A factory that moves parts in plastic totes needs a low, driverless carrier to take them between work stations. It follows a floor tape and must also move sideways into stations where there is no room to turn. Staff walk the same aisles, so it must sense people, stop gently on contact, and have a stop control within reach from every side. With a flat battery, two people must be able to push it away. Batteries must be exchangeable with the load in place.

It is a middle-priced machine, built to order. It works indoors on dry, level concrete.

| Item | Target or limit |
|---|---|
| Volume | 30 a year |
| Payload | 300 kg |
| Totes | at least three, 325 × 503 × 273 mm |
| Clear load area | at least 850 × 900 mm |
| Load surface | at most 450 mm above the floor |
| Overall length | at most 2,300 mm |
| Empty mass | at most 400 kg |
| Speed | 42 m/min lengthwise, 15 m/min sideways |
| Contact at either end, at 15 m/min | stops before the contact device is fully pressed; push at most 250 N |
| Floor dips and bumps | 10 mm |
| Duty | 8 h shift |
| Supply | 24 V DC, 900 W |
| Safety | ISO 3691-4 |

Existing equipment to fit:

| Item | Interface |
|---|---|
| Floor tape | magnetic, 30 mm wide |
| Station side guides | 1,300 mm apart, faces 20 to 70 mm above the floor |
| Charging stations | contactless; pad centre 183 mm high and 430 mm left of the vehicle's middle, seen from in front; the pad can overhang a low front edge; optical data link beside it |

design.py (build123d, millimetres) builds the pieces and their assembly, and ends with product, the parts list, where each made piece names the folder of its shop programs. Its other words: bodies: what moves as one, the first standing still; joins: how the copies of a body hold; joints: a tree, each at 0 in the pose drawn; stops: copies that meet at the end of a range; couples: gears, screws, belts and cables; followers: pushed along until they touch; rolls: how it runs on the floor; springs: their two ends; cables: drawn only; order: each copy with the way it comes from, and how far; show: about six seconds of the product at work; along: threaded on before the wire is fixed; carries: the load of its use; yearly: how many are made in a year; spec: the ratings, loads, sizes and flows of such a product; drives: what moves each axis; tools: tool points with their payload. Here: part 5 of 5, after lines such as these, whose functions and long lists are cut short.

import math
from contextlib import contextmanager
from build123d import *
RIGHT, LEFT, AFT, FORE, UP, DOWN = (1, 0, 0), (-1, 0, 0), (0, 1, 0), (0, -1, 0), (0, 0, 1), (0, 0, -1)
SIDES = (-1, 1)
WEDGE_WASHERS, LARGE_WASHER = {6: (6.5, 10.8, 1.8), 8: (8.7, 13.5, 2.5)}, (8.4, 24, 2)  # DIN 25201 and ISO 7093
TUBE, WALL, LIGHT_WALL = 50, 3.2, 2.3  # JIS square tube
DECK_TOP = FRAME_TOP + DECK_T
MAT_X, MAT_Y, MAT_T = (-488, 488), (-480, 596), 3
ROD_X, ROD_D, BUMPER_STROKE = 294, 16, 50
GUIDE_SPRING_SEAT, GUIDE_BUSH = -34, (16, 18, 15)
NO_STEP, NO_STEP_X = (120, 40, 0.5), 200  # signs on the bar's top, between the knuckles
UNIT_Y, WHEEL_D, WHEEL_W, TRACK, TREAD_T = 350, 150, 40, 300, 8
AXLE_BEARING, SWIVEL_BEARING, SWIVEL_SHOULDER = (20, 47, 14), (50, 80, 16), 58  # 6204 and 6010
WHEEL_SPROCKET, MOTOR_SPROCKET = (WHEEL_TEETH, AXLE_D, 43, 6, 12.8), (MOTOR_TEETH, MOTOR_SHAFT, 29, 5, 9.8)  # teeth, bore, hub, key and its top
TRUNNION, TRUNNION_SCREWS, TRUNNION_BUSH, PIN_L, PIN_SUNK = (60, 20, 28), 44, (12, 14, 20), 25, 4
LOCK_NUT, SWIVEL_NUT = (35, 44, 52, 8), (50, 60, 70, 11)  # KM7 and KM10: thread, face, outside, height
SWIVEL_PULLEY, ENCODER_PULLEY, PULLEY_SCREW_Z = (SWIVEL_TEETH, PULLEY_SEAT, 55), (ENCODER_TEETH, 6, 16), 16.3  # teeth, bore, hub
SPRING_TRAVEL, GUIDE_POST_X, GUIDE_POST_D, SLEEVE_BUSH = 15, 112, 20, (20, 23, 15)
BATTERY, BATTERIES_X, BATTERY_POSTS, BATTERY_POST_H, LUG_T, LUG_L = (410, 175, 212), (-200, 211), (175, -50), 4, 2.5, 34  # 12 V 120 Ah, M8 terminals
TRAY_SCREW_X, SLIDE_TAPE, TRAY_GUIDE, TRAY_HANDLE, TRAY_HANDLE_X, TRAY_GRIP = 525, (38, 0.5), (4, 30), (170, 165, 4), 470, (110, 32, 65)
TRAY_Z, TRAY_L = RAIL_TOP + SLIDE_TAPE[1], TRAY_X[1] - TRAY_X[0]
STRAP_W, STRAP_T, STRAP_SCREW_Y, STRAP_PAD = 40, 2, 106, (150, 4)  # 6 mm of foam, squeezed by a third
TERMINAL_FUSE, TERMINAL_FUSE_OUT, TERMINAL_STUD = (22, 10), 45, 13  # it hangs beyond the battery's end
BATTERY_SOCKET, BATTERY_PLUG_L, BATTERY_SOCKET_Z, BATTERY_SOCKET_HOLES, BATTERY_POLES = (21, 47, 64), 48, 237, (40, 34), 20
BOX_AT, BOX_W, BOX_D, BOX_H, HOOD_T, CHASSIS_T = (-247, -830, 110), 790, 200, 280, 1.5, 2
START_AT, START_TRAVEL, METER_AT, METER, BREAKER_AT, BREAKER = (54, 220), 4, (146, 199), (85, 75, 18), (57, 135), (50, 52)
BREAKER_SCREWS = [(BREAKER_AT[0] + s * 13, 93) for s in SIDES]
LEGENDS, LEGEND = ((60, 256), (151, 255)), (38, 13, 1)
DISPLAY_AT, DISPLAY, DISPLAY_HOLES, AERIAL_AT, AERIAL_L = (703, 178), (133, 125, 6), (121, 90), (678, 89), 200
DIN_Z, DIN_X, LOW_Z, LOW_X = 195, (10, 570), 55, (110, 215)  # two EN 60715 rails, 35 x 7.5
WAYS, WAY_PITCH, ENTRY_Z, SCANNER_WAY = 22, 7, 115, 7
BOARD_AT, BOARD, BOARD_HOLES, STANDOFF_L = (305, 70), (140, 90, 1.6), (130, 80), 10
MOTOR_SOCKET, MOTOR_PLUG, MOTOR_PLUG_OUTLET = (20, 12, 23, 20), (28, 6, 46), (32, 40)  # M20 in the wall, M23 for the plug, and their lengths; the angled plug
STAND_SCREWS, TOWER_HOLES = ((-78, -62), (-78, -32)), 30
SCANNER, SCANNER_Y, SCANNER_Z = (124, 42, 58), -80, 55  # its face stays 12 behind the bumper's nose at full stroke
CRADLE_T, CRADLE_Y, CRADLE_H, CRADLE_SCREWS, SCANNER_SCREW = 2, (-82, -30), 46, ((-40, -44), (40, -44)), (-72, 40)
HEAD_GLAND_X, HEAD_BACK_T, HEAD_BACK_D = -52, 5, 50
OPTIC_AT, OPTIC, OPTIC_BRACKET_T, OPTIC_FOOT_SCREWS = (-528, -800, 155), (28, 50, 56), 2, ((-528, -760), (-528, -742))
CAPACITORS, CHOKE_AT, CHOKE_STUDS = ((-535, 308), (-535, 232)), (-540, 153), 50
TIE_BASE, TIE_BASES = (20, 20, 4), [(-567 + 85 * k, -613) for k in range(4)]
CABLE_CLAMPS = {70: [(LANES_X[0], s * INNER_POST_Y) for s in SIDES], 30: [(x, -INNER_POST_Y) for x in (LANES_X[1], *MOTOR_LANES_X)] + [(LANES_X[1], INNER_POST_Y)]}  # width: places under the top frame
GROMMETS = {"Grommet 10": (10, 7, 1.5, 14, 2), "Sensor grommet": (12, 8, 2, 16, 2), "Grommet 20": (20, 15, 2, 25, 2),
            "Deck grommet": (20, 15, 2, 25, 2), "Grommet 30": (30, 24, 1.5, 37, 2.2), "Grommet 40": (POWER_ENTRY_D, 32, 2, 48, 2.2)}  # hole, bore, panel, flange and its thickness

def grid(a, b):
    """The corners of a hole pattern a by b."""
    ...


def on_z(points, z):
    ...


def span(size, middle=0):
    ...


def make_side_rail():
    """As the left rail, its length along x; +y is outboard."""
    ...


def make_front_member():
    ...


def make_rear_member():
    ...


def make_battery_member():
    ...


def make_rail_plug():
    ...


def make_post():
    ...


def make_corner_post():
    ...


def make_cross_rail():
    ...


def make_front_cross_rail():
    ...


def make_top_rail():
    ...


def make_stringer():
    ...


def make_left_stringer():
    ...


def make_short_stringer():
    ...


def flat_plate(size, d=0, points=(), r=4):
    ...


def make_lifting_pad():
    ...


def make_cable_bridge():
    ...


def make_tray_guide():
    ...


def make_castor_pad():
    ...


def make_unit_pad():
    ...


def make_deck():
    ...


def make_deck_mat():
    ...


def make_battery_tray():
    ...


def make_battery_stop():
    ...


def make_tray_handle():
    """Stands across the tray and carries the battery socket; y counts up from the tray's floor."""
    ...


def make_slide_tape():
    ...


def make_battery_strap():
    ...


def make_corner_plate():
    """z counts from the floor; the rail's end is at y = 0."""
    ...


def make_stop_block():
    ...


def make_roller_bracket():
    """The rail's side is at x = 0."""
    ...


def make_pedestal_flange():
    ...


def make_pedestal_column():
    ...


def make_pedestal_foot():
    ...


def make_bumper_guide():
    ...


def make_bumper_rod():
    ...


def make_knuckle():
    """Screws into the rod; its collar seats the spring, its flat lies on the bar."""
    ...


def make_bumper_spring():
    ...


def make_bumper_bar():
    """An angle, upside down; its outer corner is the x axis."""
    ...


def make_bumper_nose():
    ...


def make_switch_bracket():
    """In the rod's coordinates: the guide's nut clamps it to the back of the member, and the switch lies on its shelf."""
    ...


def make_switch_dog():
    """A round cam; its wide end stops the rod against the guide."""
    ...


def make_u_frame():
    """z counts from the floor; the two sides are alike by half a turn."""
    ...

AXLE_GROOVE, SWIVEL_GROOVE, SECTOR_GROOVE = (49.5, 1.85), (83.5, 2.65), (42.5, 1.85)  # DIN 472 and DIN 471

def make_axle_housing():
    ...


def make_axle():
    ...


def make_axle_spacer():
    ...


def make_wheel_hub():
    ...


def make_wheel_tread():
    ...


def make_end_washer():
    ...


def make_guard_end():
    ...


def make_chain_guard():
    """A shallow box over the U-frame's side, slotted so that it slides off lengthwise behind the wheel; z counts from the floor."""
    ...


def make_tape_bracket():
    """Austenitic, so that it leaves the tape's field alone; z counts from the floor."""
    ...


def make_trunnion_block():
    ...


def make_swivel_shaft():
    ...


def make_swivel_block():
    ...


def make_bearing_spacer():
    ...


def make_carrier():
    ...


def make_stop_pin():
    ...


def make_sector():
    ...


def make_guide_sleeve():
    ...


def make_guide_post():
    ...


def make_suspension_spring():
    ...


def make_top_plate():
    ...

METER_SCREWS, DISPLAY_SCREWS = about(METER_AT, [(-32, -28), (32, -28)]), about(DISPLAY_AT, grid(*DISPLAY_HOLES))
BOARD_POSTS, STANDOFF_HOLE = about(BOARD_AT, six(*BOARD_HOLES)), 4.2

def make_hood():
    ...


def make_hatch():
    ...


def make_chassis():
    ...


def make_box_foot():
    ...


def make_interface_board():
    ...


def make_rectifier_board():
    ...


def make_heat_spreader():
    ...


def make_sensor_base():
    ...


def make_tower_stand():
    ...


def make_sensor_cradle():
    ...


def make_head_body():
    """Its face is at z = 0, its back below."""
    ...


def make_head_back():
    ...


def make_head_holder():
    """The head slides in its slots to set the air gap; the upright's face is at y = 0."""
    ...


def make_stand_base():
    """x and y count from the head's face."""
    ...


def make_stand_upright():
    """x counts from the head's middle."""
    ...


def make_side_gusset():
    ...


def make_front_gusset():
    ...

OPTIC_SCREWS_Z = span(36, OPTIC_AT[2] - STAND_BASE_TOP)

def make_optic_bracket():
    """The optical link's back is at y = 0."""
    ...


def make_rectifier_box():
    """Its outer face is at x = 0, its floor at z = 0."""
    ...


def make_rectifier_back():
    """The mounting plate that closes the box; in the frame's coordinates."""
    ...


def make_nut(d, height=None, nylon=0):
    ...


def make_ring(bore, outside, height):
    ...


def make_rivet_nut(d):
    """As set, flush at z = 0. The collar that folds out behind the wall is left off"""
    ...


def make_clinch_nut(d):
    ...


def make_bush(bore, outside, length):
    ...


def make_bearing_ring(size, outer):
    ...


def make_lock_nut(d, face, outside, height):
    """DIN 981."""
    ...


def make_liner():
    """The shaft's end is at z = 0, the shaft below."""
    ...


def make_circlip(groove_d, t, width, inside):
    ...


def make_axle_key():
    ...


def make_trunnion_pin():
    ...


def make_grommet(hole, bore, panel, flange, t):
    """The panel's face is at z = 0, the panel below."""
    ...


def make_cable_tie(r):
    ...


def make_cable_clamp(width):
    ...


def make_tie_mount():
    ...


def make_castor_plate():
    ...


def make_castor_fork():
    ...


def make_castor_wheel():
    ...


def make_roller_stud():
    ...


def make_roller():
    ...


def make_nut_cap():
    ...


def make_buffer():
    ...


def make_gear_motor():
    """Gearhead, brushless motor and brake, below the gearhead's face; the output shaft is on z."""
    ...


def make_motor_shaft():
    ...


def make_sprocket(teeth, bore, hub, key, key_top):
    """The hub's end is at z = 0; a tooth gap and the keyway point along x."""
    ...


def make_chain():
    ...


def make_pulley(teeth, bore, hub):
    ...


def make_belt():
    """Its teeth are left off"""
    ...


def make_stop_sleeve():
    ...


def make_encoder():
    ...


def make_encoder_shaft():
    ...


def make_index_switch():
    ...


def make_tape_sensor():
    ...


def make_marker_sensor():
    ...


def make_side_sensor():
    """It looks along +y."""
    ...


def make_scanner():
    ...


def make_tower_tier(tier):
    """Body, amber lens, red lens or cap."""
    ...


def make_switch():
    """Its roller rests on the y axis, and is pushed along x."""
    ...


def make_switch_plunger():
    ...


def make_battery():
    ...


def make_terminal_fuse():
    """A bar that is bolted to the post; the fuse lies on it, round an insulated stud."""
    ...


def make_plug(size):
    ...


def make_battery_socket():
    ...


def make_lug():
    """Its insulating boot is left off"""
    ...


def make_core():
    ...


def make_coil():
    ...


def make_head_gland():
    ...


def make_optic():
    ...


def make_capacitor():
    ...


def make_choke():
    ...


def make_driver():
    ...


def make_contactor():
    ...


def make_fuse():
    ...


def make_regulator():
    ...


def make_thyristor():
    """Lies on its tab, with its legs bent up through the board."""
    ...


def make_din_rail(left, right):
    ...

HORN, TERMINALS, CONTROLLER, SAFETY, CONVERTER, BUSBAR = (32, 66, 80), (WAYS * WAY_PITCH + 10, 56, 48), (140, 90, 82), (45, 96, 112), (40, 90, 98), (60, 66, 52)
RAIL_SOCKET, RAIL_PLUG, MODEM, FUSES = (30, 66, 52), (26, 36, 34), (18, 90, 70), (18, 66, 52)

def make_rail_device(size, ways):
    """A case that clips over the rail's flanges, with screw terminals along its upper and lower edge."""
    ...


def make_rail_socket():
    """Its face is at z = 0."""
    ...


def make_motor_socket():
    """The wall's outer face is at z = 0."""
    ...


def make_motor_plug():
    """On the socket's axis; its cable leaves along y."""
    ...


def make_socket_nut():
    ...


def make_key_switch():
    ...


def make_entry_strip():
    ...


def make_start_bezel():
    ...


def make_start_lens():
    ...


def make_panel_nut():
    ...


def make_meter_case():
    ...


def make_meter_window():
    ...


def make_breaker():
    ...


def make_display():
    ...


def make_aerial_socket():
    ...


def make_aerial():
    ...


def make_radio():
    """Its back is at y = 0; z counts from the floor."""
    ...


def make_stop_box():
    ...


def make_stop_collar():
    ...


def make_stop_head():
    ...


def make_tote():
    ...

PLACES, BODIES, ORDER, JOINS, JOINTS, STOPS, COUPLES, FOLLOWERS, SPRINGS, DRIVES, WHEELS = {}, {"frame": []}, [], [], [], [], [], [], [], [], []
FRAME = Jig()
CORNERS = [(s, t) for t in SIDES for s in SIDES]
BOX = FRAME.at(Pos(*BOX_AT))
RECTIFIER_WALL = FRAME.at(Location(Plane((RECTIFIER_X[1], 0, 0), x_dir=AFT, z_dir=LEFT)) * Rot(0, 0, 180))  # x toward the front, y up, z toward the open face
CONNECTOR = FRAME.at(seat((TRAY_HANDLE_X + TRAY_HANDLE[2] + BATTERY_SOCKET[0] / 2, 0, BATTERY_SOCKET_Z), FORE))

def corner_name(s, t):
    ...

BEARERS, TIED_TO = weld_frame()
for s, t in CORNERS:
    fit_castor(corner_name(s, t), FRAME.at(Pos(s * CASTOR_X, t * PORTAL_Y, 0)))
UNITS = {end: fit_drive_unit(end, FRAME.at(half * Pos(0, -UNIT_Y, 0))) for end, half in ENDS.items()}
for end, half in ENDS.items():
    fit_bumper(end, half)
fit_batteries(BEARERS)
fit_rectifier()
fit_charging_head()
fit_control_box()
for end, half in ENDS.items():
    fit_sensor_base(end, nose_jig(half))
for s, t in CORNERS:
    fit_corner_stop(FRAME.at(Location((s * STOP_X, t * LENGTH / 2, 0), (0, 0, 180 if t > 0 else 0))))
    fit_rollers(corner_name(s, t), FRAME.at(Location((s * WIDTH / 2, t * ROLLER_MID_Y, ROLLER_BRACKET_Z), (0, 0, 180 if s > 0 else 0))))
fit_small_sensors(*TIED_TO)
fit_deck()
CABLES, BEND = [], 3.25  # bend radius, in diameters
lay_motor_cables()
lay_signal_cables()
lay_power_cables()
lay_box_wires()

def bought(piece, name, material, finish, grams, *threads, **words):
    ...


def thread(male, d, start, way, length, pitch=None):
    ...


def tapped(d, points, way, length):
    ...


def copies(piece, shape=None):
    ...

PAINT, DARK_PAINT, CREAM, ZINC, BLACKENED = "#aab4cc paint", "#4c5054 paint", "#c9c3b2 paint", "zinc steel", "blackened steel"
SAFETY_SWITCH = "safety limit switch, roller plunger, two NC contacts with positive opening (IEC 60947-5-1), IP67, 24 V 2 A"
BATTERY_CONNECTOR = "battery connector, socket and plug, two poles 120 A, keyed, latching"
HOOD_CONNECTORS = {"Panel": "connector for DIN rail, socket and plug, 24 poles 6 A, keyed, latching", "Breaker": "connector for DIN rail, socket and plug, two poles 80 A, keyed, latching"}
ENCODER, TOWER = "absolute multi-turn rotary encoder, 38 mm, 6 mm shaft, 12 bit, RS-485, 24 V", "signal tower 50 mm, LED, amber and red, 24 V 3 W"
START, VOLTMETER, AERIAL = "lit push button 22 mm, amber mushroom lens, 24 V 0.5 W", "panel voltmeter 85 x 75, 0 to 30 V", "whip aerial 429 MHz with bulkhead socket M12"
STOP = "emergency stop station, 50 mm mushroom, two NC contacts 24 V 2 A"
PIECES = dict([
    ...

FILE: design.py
    bought("Index switch", "inductive proximity switch M12 x 1, 4 mm, 24 V PNP", "brass", "nickel", 30, thread(True, 12, (0, 0, 0), DOWN, 42, 1)),
    bought("Tape sensor", "magnetic guide tape sensor, 170 wide, RS-485, 24 V 2 W", "aluminium", "#2c3c64 paint", 220),
    bought("Marker sensor", "magnetic floor marker sensor, 24 V 0.5 W", "PBT", "black plastic", 70),
    bought("Side sensor", "infrared area sensor, 180 degrees, two safety outputs, 24 V 2 W", "PBT", "#b4ac98 plastic", 110),
    bought("Obstacle sensor", "infrared area sensor, warning zone and protective zone, two safety outputs, 24 V 3 W", "ABS", "#2a282c plastic", 350,
           *[thread(False, 4, (s * SCANNER[0] / 2, SCANNER_SCREW[0] - SCANNER_Y, SCANNER_SCREW[1] - SCANNER_Z), (-s, 0, 0), 12) for s in SIDES]),
    bought("Bumper switch", SAFETY_SWITCH, "zinc", "#b0282c paint", 90),
    bought("Bumper switch plunger", SAFETY_SWITCH, "stainless steel", "steel", 7),
    bought("Tower body", TOWER, "ABS", "#dcdad0 plastic", 110, *tapped(4, [(x, 0, 0) for x in span(TOWER_HOLES)], UP, 12)),
    bought("Tower amber lens", TOWER, "PC", "#ffb414 plastic", 40),
    bought("Tower red lens", TOWER, "PC", "#d8281e plastic", 40),
    bought("Tower cap", TOWER, "ABS", "#eceae4 plastic", 12),
    bought("Battery", "sealed lead battery 12 V 120 Ah, M8 terminals", "ABS", "#303236 plastic", 34000,
           *tapped(8, [(s * BATTERY_POSTS[0], BATTERY_POSTS[1], BATTERY[2] + BATTERY_POST_H) for s in SIDES], DOWN, 16)),
    bought("Terminal fuse", "battery terminal fuse 80 A 58 V, on its holder with an insulated M8 stud", "copper", "red plastic", 60,
           thread(True, 8, (TERMINAL_FUSE_OUT, 0, LUG_T + TERMINAL_FUSE[1]), UP, TERMINAL_STUD)),
    bought("Strap pad", f"self-adhesive EPDM foam strip {STRAP_W} x 6, cut {STRAP_PAD[0]} long", "foam", "black rubber", 5),
    bought("Battery lug", "tubular cable lug 16 mm2, M8, with insulating boot", "copper", "tin", 14),
    bought("Battery socket", BATTERY_CONNECTOR, "PC", "red plastic", 85),
    bought("Battery plug", BATTERY_CONNECTOR, "PC", "red plastic", 75),
    bought("Slide tape", f"self-adhesive slide tape, polyamide with MoS2, {SLIDE_TAPE[0]} x {SLIDE_TAPE[1]}, cut {TRAY_L} long and punched", "PA6", "#4c5054 plastic", 21),
    bought("Ferrite core", "ferrite E core 82 x 82 x 25, MnZn", "ferrite", "#4c4a48 ceramic", 550),
    bought("Pick-up coil", "litz wire coil 127 x 52 x 12, cast in resin, 20 kHz 25 A", "copper", "#b0b4a4 plastic", 260),
    bought("Head gland", "cable gland M20 x 1.5 with bend protection", "PA6", "#b4b4b0 plastic", 35, thread(True, 20, (0, 0, 0), DOWN, HEAD_BACK_T, 1.5)),
    bought("Optical link", "optical data transmitter, serial, RS-485, 24 V 2 W", "PC", "#1c5cdc plastic", 80, *tapped(3, [(0, OPTIC[1] / 2, z) for z in span(OPTIC_SCREWS_Z[1] - OPTIC_SCREWS_Z[0])], FORE, 8)),
    bought("Tuning capacitor", "film capacitor 2 uF 400 V, 20 A at 20 kHz, stud M8", "aluminium", "aluminium", 110, thread(True, 8, (0, 0, 0), DOWN, 14)),
    bought("Choke", "smoothing choke 200 uH 25 A, studs M5", "steel", "#50544c paint", 1100, *[thread(True, 5, (x, 0, 0), DOWN, 11) for x in span(CHOKE_STUDS)]),
    bought("Charge regulator", "shunt charge regulator for inductive pick-ups and lead batteries, 24 V 20 A, self-powered, shorts its input above 28.8 V", "aluminium", "#3c3c40 paint", 520),
    bought("Thyristor", "thyristor BTW69-200, 50 A 200 V, TOP3 case with insulated tab", "copper", "black plastic", 4.5),
    bought("Motor driver", "brushless motor driver 24 V, 13 A rated, 25 A peak, speed pulse output", "aluminium", "#3c4044 paint", 600),
    bought("Contactor", "DC contactor 100 A with mirror contact, coil 24 V 4 W", "PA6", "black plastic", 380),
    bought("Charge fuse", "bolt-in fuse 30 A 58 V in a covered holder", "PA6", "black plastic", 90),
    *[bought(piece, f"top-hat rail EN 60715, 35 x 7.5, {right - left} long", "steel", ZINC, round(0.35 * (right - left))) for piece, (left, right) in (("DIN rail", DIN_X), ("Low DIN rail", LOW_X))],
    bought("Control fuses", "fuse terminal for DIN rail, 16 mm2 in, two fuses 10 A and 2 A, 58 V", "PA6", "#b4b4b0 plastic", 60),
    bought("Radio modem", "radio modem 429 MHz, RS-485, 24 V 1 W, coaxial socket, for DIN rail", "ABS", "#d8d8d4 plastic", 110),
    *[bought(f"{name} {half}", kind, "PA6", "#8c9094 plastic", grams) for name, kind in HOOD_CONNECTORS.items() for half, grams in (("socket", 90), ("plug", 45))],
    bought("Motor socket", "hybrid panel socket M23, 3 poles 30 A and 7 poles 4 A, keyed, wall thread M20 x 1.5", "brass", "nickel", 55,
           thread(True, MOTOR_SOCKET[0], (0, 0, 0), DOWN, MOTOR_SOCKET[1], 1.5), thread(True, MOTOR_SOCKET[2], (0, 0, MOTOR_SOCKET[3]), DOWN, MOTOR_SOCKET[3] - 4, 1)),
    bought("Motor plug", "hybrid cable plug M23, angled, 3 poles 30 A and 7 poles 4 A, keyed", "zinc", "nickel", 110,
           thread(False, MOTOR_SOCKET[2], (0, 0, MOTOR_PLUG[1]), UP, MOTOR_SOCKET[3] - MOTOR_PLUG[1], 1)),
    bought("Socket nut", "lock nut M20 x 1.5 for panel sockets", "brass", "nickel", 11, thread(False, MOTOR_SOCKET[0], (0, 0, 0), UP, 5, 1.5)),
    bought("Release key switch", "key switch 22 mm, two NO contacts and one NC, 24 V 3 A", "zinc", "chrome", 75, thread(True, 22, (0, 0, 0), DOWN, 14, 1)),
    bought("Horn", "melody horn 24 V 2 W, 85 dB, for DIN rail", "ABS", "black plastic", 120),
    bought("Terminal row", f"terminal row for DIN rail, {WAYS} keyed plug-in ways of four poles, 6 A", "PA6", "#b4b4b0 plastic", 330),
    bought("Controller", "programmable controller 24 V 15 W, 32 inputs, 24 outputs, analogue input, three RS-485 ports, for DIN rail", "ABS", "#34363c plastic", 620),
    bought("Safety relay", "programmable safety relay 24 V 5 W, two channels, 24 inputs, speed and direction monitor for four drives, for DIN rail", "PA6", "#e8c41c plastic", 380),
    bought("Converter", "DC/DC converter 18 to 36 V in, 24 V 5 A out, fused, for DIN rail", "aluminium", "aluminium", 500),
    bought("Bus block", "two-pole distribution block 125 A, for DIN rail", "PA6", "#5c6c9c plastic", 240),
    bought("Entry strip", f"split cable entry strip, {WAYS} ways", "rubber", "black rubber", 16),
    *[bought(piece, f"rubber grommet for a {hole} mm hole, {hole} x {bore}, {panel} mm panel", "rubber", "black rubber", grams, flexible=True)
      for (piece, (hole, bore, panel, *_)), grams in zip(GROMMETS.items(), (0.68, 0.95, 1.99, 1.99, 4.1, 6.93))],
    bought("Start button", START, "PA6", "#38383c plastic", 55, thread(True, 22, (0, 0, 0), DOWN, 14, 1)),
    bought("Start button lens", START, "PC", "#ffc864 plastic", 10),
    bought("Button nut", "ring nut M22 x 1 for push buttons", "PA6", "black plastic", 2, thread(False, 22, (0, 0, 0), UP, 5, 1)),
    bought("Voltmeter", VOLTMETER, "ABS", "#2c2426 plastic", 120, *tapped(3, [(x - METER_AT[0], z - METER_AT[1], 0) for x, z in METER_SCREWS], UP, 8)),
    bought("Voltmeter window", VOLTMETER, "acrylic", "#f0e6e4 plastic", 20),
    bought("Breaker", "two-pole circuit breaker 60 A 60 V DC, main switch", "PA6", "black plastic", 260, *tapped(4, [(x - BREAKER_AT[0], z - BREAKER_AT[1], -HOOD_T) for x, z in BREAKER_SCREWS], DOWN, 10)),
    bought("Display", "touch panel 5.7 inch, 24 V 6 W", "ABS", "#34303c plastic", 450, *tapped(3, on_z(grid(*DISPLAY_HOLES), 0), UP, DISPLAY[2] - 0.8)),
    bought("Aerial socket", AERIAL, "brass", "nickel", 45, thread(True, 12, (0, 0, 0), DOWN, 12, 1)),
    bought("Aerial", AERIAL, "TPE", "black plastic", 15),
    bought("Legend plate", "blank legend plate 38 x 13", "acrylic", "white plastic", 0.6),
    bought("No-step mark", "self-adhesive no-step sign 120 x 40", "PC", "white plastic", 2.9),
    bought("Radio receiver", "radio call receiver 24 V 1 W", "ABS", "#e4e4e6 plastic", 130),
    bought("Stop box", STOP, "ABS", "#cfc4b6 plastic", 170),
    bought("Stop collar", STOP, "zinc", "chrome", 70),
    bought("Stop button", STOP, "PC", "#c81e3c plastic", 20),
    *[bought(piece, "black nylon cable tie, 7.6 wide, 370 long", "pa66", "black plastic", 4.3) for piece in ("Post tie", "Rail tie")],
    *[bought(f"Cable clamp {width}", f"self-adhesive flat cable clamp, {width} wide", "pa66", "#c4c8d0 plastic", width // 14) for width in CABLE_CLAMPS],
    bought("Tie mount", "self-adhesive cable tie mount 20 x 20, with its tie", "pa66", "#c4c8d0 plastic", 1.5),
    bought("Tie base", "self-adhesive cable tie base 20 x 20", "pa66", "white plastic", 1.2),
    bought("Tote", "stacking tote 503 x 325 x 273, polypropylene", "PP", "#5aa832 plastic", 1750, prop=True),
])
ROLLING = [joint for joint, _ in WHEELS if "castor" not in joint]
CASTORS = [f"{corner_name(s, t)} castor" for s, t in CORNERS]
PIVOT = 90 * TRACK / WHEEL_D  # the wheels' turn, against each other, that swings a unit crosswise

if __name__ == "__main__":
    assembly = Compound(children=[
        *copies("Side rail", make_side_rail()),  # Side rail
        *copies("Front member", make_front_member()),  # Front member
        *copies("Rear member", make_rear_member()),  # Rear member
        *copies("Battery member", make_battery_member()),  # Battery member
        *copies("Tray guide", make_tray_guide()),  # Tray guide
        *copies("Battery tray", make_battery_tray()),  # Battery tray
        *copies("Clinch nut M5", make_clinch_nut(5)),  # Clinch nut M5
        *copies("Rail plug", make_rail_plug()),  # Rail plug
        *copies("Lifting pad", make_lifting_pad()),  # Lifting pad
        *copies("Post", make_post()),  # Post
        *copies("Corner post", make_corner_post()),  # Corner post
        *copies("Cross rail", make_cross_rail()),  # Cross rail
        *copies("Front cross rail", make_front_cross_rail()),  # Front cross rail
        *copies("Top rail", make_top_rail()),  # Top rail
        *copies("Short stringer", make_short_stringer()),  # Short stringer
        *copies("Castor pad", make_castor_pad()),  # Castor pad
        *copies("Stringer", make_stringer()),  # Stringer
        *copies("Left stringer", make_left_stringer()),  # Left stringer
        *copies("Cable bridge", make_cable_bridge()),  # Cable bridge
        *copies("Unit pad", make_unit_pad()),  # Unit pad
        *copies("Rivet nut M8", make_rivet_nut(8)),  # Rivet nut M8
        *copies("Rivet nut M6", make_rivet_nut(6)),  # Rivet nut M6
        *copies("Rivet nut M4", make_rivet_nut(4)),  # Rivet nut M4
        *copies("Rivet nut M5", make_rivet_nut(5)),  # Rivet nut M5
        *copies("Pedestal foot", make_pedestal_foot()),  # Pedestal foot
        *copies("Pedestal column", make_pedestal_column()),  # Pedestal column
        *copies("Pedestal flange", make_pedestal_flange()),  # Pedestal flange
        *copies("Lock nut M10", make_nut(10, nylon=3)),  # Lock nut M10
        *copies("Castor wheel", make_castor_wheel()),  # Castor wheel
        *copies("Castor plate", make_castor_plate()),  # Castor plate
        *copies("Castor fork", make_castor_fork()),  # Castor fork
        *copies("U-frame", make_u_frame()),  # U-frame
        *copies("Guard end", make_guard_end()),  # Guard end
        *copies("Axle housing", make_axle_housing()),  # Axle housing
        *copies("Axle", make_axle()),  # Axle
        *copies("Bearing 6204 outer ring", make_bearing_ring(AXLE_BEARING, True)),  # Bearing 6204 outer ring
        *copies("Bearing 6204 inner ring", make_bearing_ring(AXLE_BEARING, False)),  # Bearing 6204 inner ring
        *copies("Bore circlip 47", make_circlip(AXLE_GROOVE[0], 1.75, 4, True)),  # Bore circlip 47
        *copies("Axle spacer", make_axle_spacer()),  # Axle spacer
        *copies("Axle key", make_axle_key()),  # Axle key
        *copies("Wheel sprocket", make_sprocket(*WHEEL_SPROCKET)),  # Wheel sprocket
        *copies("Gear motor", make_gear_motor()),  # Gear motor
        *copies("Gear motor shaft", make_motor_shaft()),  # Gear motor shaft
        *copies("Motor sprocket", make_sprocket(*MOTOR_SPROCKET)),  # Motor sprocket
        *copies("Chain", make_chain()),  # Chain
        *copies("Chain guard", make_chain_guard()),  # Chain guard
        *copies("Wheel hub", make_wheel_hub()),  # Wheel hub
        *copies("Wheel tread", make_wheel_tread()),  # Wheel tread
        *copies("End washer", make_end_washer()),  # End washer
        *copies("Wedge washer M8", make_ring(*WEDGE_WASHERS[8])),  # Wedge washer M8
        *copies("Tape bracket", make_tape_bracket()),  # Tape bracket
        *copies("Sensor grommet", make_grommet(*GROMMETS["Sensor grommet"])),  # Sensor grommet
        *copies("Tape sensor", make_tape_sensor()),  # Tape sensor
        *copies("Lock nut M4", make_nut(4, nylon=1.8)),  # Lock nut M4
        *copies("Swivel shaft", make_swivel_shaft()),  # Swivel shaft
        *copies("Cable liner", make_liner()),  # Cable liner
        *copies("Trunnion block", make_trunnion_block()),  # Trunnion block
        *copies("Trunnion bush", make_bush(*TRUNNION_BUSH)),  # Trunnion bush
        *copies("Trunnion pin", make_trunnion_pin()),  # Trunnion pin
        *copies("Wedge washer M6", make_ring(*WEDGE_WASHERS[6])),  # Wedge washer M6
        *copies("Swivel block", make_swivel_block()),  # Swivel block
        *copies("Bearing 6010 outer ring", make_bearing_ring(SWIVEL_BEARING, True)),  # Bearing 6010 outer ring
        *copies("Bearing 6010 inner ring", make_bearing_ring(SWIVEL_BEARING, False)),  # Bearing 6010 inner ring
        *copies("Bearing spacer", make_bearing_spacer()),  # Bearing spacer
        *copies("Bore circlip 80", make_circlip(SWIVEL_GROOVE[0], 2.5, 6, True)),  # Bore circlip 80
        *copies("Carrier", make_carrier()),  # Carrier
        *copies("Stop pin", make_stop_pin()),  # Stop pin
        *copies("Guide sleeve", make_guide_sleeve()),  # Guide sleeve
        *copies("Sleeve bush", make_bush(*SLEEVE_BUSH)),  # Sleeve bush
        *copies("Encoder", make_encoder()),  # Encoder
        *copies("Encoder shaft", make_encoder_shaft()),  # Encoder shaft
        *copies("Index switch", make_index_switch()),  # Index switch
        *copies("Thin nut M12x1", make_nut(12, 6)),  # Thin nut M12x1
        *copies("Nut M10", make_nut(10)),  # Nut M10
        *copies("Swivel nut", make_lock_nut(*SWIVEL_NUT)),  # Swivel nut
        *copies("Lock nut", make_lock_nut(*LOCK_NUT)),  # Lock nut
        *copies("Encoder pulley", make_pulley(*ENCODER_PULLEY)),  # Encoder pulley
        *copies("Swivel pulley", make_pulley(*SWIVEL_PULLEY)),  # Swivel pulley
        *copies("Encoder belt", make_belt()),  # Encoder belt
        *copies("Stop sleeve", make_stop_sleeve()),  # Stop sleeve
        *copies("Sector", make_sector()),  # Sector
        *copies("Shaft circlip 45", make_circlip(SECTOR_GROOVE[0], 1.75, 4.2, False)),  # Shaft circlip 45
        *copies("Suspension spring", make_suspension_spring()),  # Suspension spring
        *copies("Top plate", make_top_plate()),  # Top plate
        *copies("Guide post", make_guide_post()),  # Guide post
        *copies("Bumper guide", make_bumper_guide()),  # Bumper guide
        *copies("Bumper bush", make_bush(*GUIDE_BUSH)),  # Bumper bush
        *copies("Switch bracket", make_switch_bracket()),  # Switch bracket
        *copies("Bumper switch plunger", make_switch_plunger()),  # Bumper switch plunger
        *copies("Bumper switch", make_switch()),  # Bumper switch
        *copies("Bumper spring", make_bumper_spring()),  # Bumper spring
        *copies("Bumper rod", make_bumper_rod()),  # Bumper rod
        *copies("Knuckle", make_knuckle()),  # Knuckle
        *copies("Switch dog", make_switch_dog()),  # Switch dog
        *copies("Bumper bar", make_bumper_bar()),  # Bumper bar
        *copies("Large washer M8", make_ring(*LARGE_WASHER)),  # Large washer M8
        *copies("Lock nut M8", make_nut(8, nylon=2.4)),  # Lock nut M8
        *copies("Bumper nose", make_bumper_nose()),  # Bumper nose
        *copies("No-step mark", flat_plate(NO_STEP, r=2)),  # No-step mark
        *copies("Lock nut M5", make_nut(5, nylon=1.5)),  # Lock nut M5
        *copies("Battery", make_battery()),  # Battery
        *copies("Battery stop", make_battery_stop()),  # Battery stop
        *copies("Tray handle", make_tray_handle()),  # Tray handle
        *copies("Slide tape", make_slide_tape()),  # Slide tape
        *copies("Battery strap", make_battery_strap()),  # Battery strap
        *copies("Strap pad", flat_plate((STRAP_W, *STRAP_PAD), r=0)),  # Strap pad
        *copies("Battery lug", make_lug()),  # Battery lug
        *copies("Terminal fuse", make_terminal_fuse()),  # Terminal fuse
        *copies("Battery socket", make_battery_socket()),  # Battery socket
        *copies("Battery plug", make_plug((BATTERY_SOCKET[0] - 1, BATTERY_SOCKET[1], BATTERY_PLUG_L))),  # Battery plug
        *copies("Box foot", make_box_foot()),  # Box foot
        *copies("Rectifier back", make_rectifier_back()),  # Rectifier back
        *copies("Clinch nut M4", make_clinch_nut(4)),  # Clinch nut M4
        *copies("Stand-off", make_ring(3, STANDOFF_HOLE, STANDOFF_L)),  # Stand-off
        *copies("Heat spreader", make_heat_spreader()),  # Heat spreader
        *copies("Thyristor", make_thyristor()),  # Thyristor
        *copies("Rectifier board", make_rectifier_board()),  # Rectifier board
        *copies("Charge regulator", make_regulator()),  # Charge regulator
        *copies("Rectifier box", make_rectifier_box()),  # Rectifier box
        *copies("Grommet 30", make_grommet(*GROMMETS["Grommet 30"])),  # Grommet 30
        *copies("Grommet 10", make_grommet(*GROMMETS["Grommet 10"])),  # Grommet 10
        *copies("Choke", make_choke()),  # Choke
        *copies("Nut M5", make_nut(5)),  # Nut M5
        *copies("Tuning capacitor", make_capacitor()),  # Tuning capacitor
        *copies("Nut M8", make_nut(8)),  # Nut M8
        *copies("Stand base", make_stand_base()),  # Stand base
        *copies("Stand upright", make_stand_upright()),  # Stand upright
        *copies("Side gusset", make_side_gusset()),  # Side gusset
        *copies("Front gusset", make_front_gusset()),  # Front gusset
        *copies("Head body", make_head_body()),  # Head body
        *copies("Ferrite core", make_core()),  # Ferrite core
        *copies("Pick-up coil", make_coil()),  # Pick-up coil
        *copies("Head back", make_head_back()),  # Head back
        *copies("Head gland", make_head_gland()),  # Head gland
        *copies("Head holder", make_head_holder()),  # Head holder
        *copies("Lock nut M6", make_nut(6, nylon=1.8)),  # Lock nut M6
        *copies("Optic bracket", make_optic_bracket()),  # Optic bracket
        *copies("Optical link", make_optic()),  # Optical link
        *copies("Chassis", make_chassis()),  # Chassis
        *copies("Interface board", make_interface_board()),  # Interface board
        *copies("DIN rail", make_din_rail(*DIN_X)),  # DIN rail
        *copies("Low DIN rail", make_din_rail(*LOW_X)),  # Low DIN rail
        *copies("Horn", make_rail_device(HORN, 2)),  # Horn
        *copies("Terminal row", make_rail_device(TERMINALS, WAYS)),  # Terminal row
        *copies("Controller", make_rail_device(CONTROLLER, 18)),  # Controller
        *copies("Safety relay", make_rail_device(SAFETY, 6)),  # Safety relay
        *copies("Radio modem", make_rail_device(MODEM, 2)),  # Radio modem
        *copies("Control fuses", make_rail_device(FUSES, 2)),  # Control fuses
        *copies("Panel socket", make_rail_socket()),  # Panel socket
        *copies("Panel plug", make_plug(RAIL_PLUG)),  # Panel plug
        *copies("Breaker socket", make_rail_socket()),  # Breaker socket
        *copies("Breaker plug", make_plug(RAIL_PLUG)),  # Breaker plug
        *copies("Converter", make_rail_device(CONVERTER, 5)),  # Converter
        *copies("Bus block", make_rail_device(BUSBAR, 8)),  # Bus block
        *copies("Contactor", make_contactor()),  # Contactor
        *copies("Charge fuse", make_fuse()),  # Charge fuse
        *copies("Motor driver", make_driver()),  # Motor driver
        *copies("Entry strip", make_entry_strip()),  # Entry strip
        *copies("Motor socket", make_motor_socket()),  # Motor socket
        *copies("Socket nut", make_socket_nut()),  # Socket nut
        *copies("Motor plug", make_motor_plug()),  # Motor plug
        *copies("Grommet 40", make_grommet(*GROMMETS["Grommet 40"])),  # Grommet 40
        *copies("Hood", make_hood()),  # Hood
        *copies("Hatch", make_hatch()),  # Hatch
        *copies("Release key switch", make_key_switch()),  # Release key switch
        *copies("Start button", make_start_bezel()),  # Start button
        *copies("Start button lens", make_start_lens()),  # Start button lens
        *copies("Button nut", make_panel_nut()),  # Button nut
        *copies("Voltmeter", make_meter_case()),  # Voltmeter
        *copies("Voltmeter window", make_meter_window()),  # Voltmeter window
        *copies("Breaker", make_breaker()),  # Breaker
        *copies("Display", make_display()),  # Display
        *copies("Aerial socket", make_aerial_socket()),  # Aerial socket
        *copies("Aerial", make_aerial()),  # Aerial
        *copies("Legend plate", flat_plate(LEGEND, r=1)),  # Legend plate
        *copies("Grommet 20", make_grommet(*GROMMETS["Grommet 20"])),  # Grommet 20
        *copies("Sensor base", make_sensor_base()),  # Sensor base
        *copies("Sensor cradle", make_sensor_cradle()),  # Sensor cradle
        *copies("Obstacle sensor", make_scanner()),  # Obstacle sensor
        *copies("Tower stand", make_tower_stand()),  # Tower stand
        *copies("Tower body", make_tower_tier(0)),  # Tower body
        *copies("Tower amber lens", make_tower_tier(1)),  # Tower amber lens
        *copies("Tower red lens", make_tower_tier(2)),  # Tower red lens
        *copies("Tower cap", make_tower_tier(3)),  # Tower cap
        *copies("Stop block", make_stop_block()),  # Stop block
        *copies("Corner plate", make_corner_plate()),  # Corner plate
        *copies("Corner buffer", make_buffer()),  # Corner buffer
        *copies("Roller bracket", make_roller_bracket()),  # Roller bracket
        *copies("Roller stud", make_roller_stud()),  # Roller stud
        *copies("Guide roller", make_roller()),  # Guide roller
        *copies("Nut M12", make_nut(12)),  # Nut M12
        *copies("Nut cap", make_nut_cap()),  # Nut cap
        *copies("Side sensor", make_side_sensor()),  # Side sensor
        *copies("Marker sensor", make_marker_sensor()),  # Marker sensor
        *copies("Radio receiver", make_radio()),  # Radio receiver
        *copies("Post tie", make_cable_tie(2 * LIGHT_WALL)),  # Post tie
        *copies("Rail tie", make_cable_tie(2 * WALL)),  # Rail tie
        *copies("Tie mount", make_tie_mount()),  # Tie mount
        *copies("Tie base", flat_plate(TIE_BASE, r=2)),  # Tie base
        *copies("Cable clamp 70", make_cable_clamp(70)),  # Cable clamp 70
        *copies("Cable clamp 30", make_cable_clamp(30)),  # Cable clamp 30
        *copies("Deck", make_deck()),  # Deck
        *copies("Deck mat", make_deck_mat()),  # Deck mat
        *copies("Deck grommet", make_grommet(*GROMMETS["Deck grommet"])),  # Deck grommet
        *copies("Stop box", make_stop_box()),  # Stop box
        *copies("Stop collar", make_stop_collar()),  # Stop collar
        *copies("Stop button", make_stop_head()),  # Stop button
        *copies("Tote", make_tote()),  # Tote

        *copies("Flange bolt M8x16"),  # Flange bolt M8x16
        *copies("Flange bolt M8x20"),  # Flange bolt M8x20
        *copies("Hexagon bolt M8x16"),  # Hexagon bolt M8x16
        *copies("Hexagon bolt M8x20"),  # Hexagon bolt M8x20
        *copies("Hexagon bolt M10x30"),  # Hexagon bolt M10x30
        *copies("Hexagon bolt M10x150"),  # Hexagon bolt M10x150
        *copies("Countersunk screw M6x14"),  # Countersunk screw M6x14
        *copies("Set screw M4x5"),  # Set screw M4x5
        *copies("Cap screw M3x6"),  # Cap screw M3x6
        *copies("Cap screw M3x8"),  # Cap screw M3x8
        *copies("Cap screw M3x14"),  # Cap screw M3x14
        *copies("Cap screw M4x6"),  # Cap screw M4x6
        *copies("Cap screw M4x8"),  # Cap screw M4x8
        *copies("Cap screw M4x10"),  # Cap screw M4x10
        *copies("Cap screw M4x12"),  # Cap screw M4x12
        *copies("Cap screw M4x16"),  # Cap screw M4x16
        *copies("Cap screw M4x25"),  # Cap screw M4x25
        *copies("Cap screw M4x30"),  # Cap screw M4x30
        *copies("Cap screw M4x35"),  # Cap screw M4x35
        *copies("Cap screw M4x55"),  # Cap screw M4x55
        *copies("Cap screw M5x8"),  # Cap screw M5x8
        *copies("Cap screw M5x10"),  # Cap screw M5x10
        *copies("Cap screw M5x12"),  # Cap screw M5x12
        *copies("Cap screw M5x14"),  # Cap screw M5x14
        *copies("Cap screw M5x25"),  # Cap screw M5x25
        *copies("Cap screw M6x14"),  # Cap screw M6x14
        *copies("Cap screw M6x16"),  # Cap screw M6x16
        *copies("Cap screw M6x20"),  # Cap screw M6x20
        *copies("Cap screw M6x25"),  # Cap screw M6x25
        *copies("Cap screw M6x40"),  # Cap screw M6x40
        *copies("Cap screw M8x16"),  # Cap screw M8x16
        *copies("Cap screw M8x20"),  # Cap screw M8x20
        *copies("Cap screw M8x30"),  # Cap screw M8x30
        *copies("Cap screw M8x35"),  # Cap screw M8x35
        *copies("Cap screw M8x55"),  # Cap screw M8x55
        *copies("Cap screw M8x70"),  # Cap screw M8x70
        *copies("Cap screw M10x25"),  # Cap screw M10x25
        *copies("Button screw M4x6"),  # Button screw M4x6
        *copies("Button screw M4x8"),  # Button screw M4x8
        *copies("Button screw M5x8"),  # Button screw M5x8
        *copies("Button screw M5x12"),  # Button screw M5x12
        *copies("Button screw M5x16"),  # Button screw M5x16
    ])

product = {
    "name": "Low-profile factory transport AGV",
    "yearly": 30,
    "pieces": PIECES,
    "bodies": BODIES,
    "joins": JOINS,  # screws and knuckles without a lock nut, wedge washer or serrated flange are set with threadlocker, which isn't listed
    "joints": JOINTS,
    "stops": STOPS,
    "couples": COUPLES,
    "followers": FOLLOWERS,
    "springs": SPRINGS,
    "drives": DRIVES,
    "tools": [{"on": "Deck mat-1", "at": [0, 0, DECK_TOP + MAT_T], "payload_kg": 300}],
    "carries": [{"on": ["Deck mat-1"], "newtons": 3000}],
    "rolls": {"along": list(FORE), "wheels": WHEELS},
    # Traction rail: two batteries in series, 24 V, 64 A with all motors at peak torque; from the 80 A fuse on the plus post 16 mm2 through the battery connector to the charge
    #   fuse's upper stud, the breaker (by its plug), both contactors and the bus block, and on to four drivers (13 A rated, 25 A peak). Each motor cable has three 2.5 mm2
    #   phases, Hall sensors and brake, and plugs into the back of the box.
    # Control rail: 16 mm2 from the first contactor's inlet to the control fuses. The 10 A fuse feeds the converter on 4 mm2, which gives 24 V 5 A on 1 mm2 to controller,
    #   safety relay, interface board, display and terminal row. The 2 A fuse gives the battery's own voltage to the voltmeter, the release key and the controller's
    #   analogue input: below 23 V the vehicle goes to charge, and at 22 V it stops.
    # Interface board: switches the four brakes (0.3 A each), both tower lamps, the start lamp and the horn, on the controller's outputs. Each brake drops against a 33 V
    #   surge diode, so it closes in 25 ms. The release key feeds and earths all four at the board's release plug, and opens the stop loop: the vehicle can then be pushed.
    #   With no battery, the two jacking nuts are run down through the deck, which lifts the drive wheels 15 mm.
    # Safety relay, two channels each: both stop buttons in series (ways 3 and 22), bumper switches (ways 6, 7, 14 and 16, forced open), side sensors (ways 5 and 19), and both obstacle sensors on
    #   leads of their own; also the drivers' speed pulses, the index switches (ways 9 and 15), the contactors' mirror contacts and the release key. It drops both contactors,
    #   opens the brakes' supply at the interlock plug, tells the controller, and stays off until the start button is pressed.
    #   Above 0.25 m/s it needs both units straight and 400 mm clear ahead: from 0.7 m/s the loaded vehicle stops in 270 mm.
    #   Crosswise it allows 0.25 m/s, with 150 mm clear along the leading flank. With a bumper held in, it allows 0.1 m/s away from that end while the start button is held.
    # Terminal row, one four-core lead a way, to the controller: by RS-485 way 1 optical link, 2 radio, 10 and 13 encoders, 11, 12, 17 and 18 tape sensors; on inputs way 4
    #   charge regulator, 9 and 15 index switches, 20 and 21 marker sensors. Way 8 is spare. Tower and horn go to the board's lamp plug, and the aerial to the radio modem.
    # Hood: start button, voltmeter, display and release key end in the panel plug; this, the breaker's plug and the aerial's are pulled through the hatch.
    # Charging rail: pick-up coil and tuning capacitors, rectifier board, choke, regulator, 28 V 20 A; 10 mm2 through the 30 A fuse, and to the bus block's minus. The tuned
    #   coil gives a fixed current, so the regulator tapers by shorting it, and the bridge sees 47 V at most; should that fail, the board's thyristor shorts it at 70 V,
    #   and carries that current on the heat spreader for as long as the station sends.
    # A lead's cores, with supply and return, are drawn as one cable; the terminal row's bridges and the ties between the clamps are left off
    "cables": CABLES,
    "order": ORDER,
    "show": [{"move": {"start button": START_TRAVEL}, "seconds": 0.3},
             {"move": {"start button": 0}, "light": True, "seconds": 0.3},
             {"move": {"roll": 600}, "seconds": 1.8},
             {"move": {"front bumper": 0.8 * BUMPER_STROKE}, "seconds": 0.5},
             {"move": {"start button": START_TRAVEL}, "seconds": 0.2},
             {"move": {"roll": 500, "front bumper": 0}, "seconds": 1},
             {"move": {"start button": 0}, "seconds": 0.2},
             {"move": {"front swivel": 90, "rear swivel": 90, **{joint: -PIVOT if "right" in joint else PIVOT for joint in ROLLING}, **dict.fromkeys(CASTORS, 90)}, "seconds": 2}],
    "spec": {"grams": 305000, "volts": 24, "watts": 900, "run_hours": 8},
}
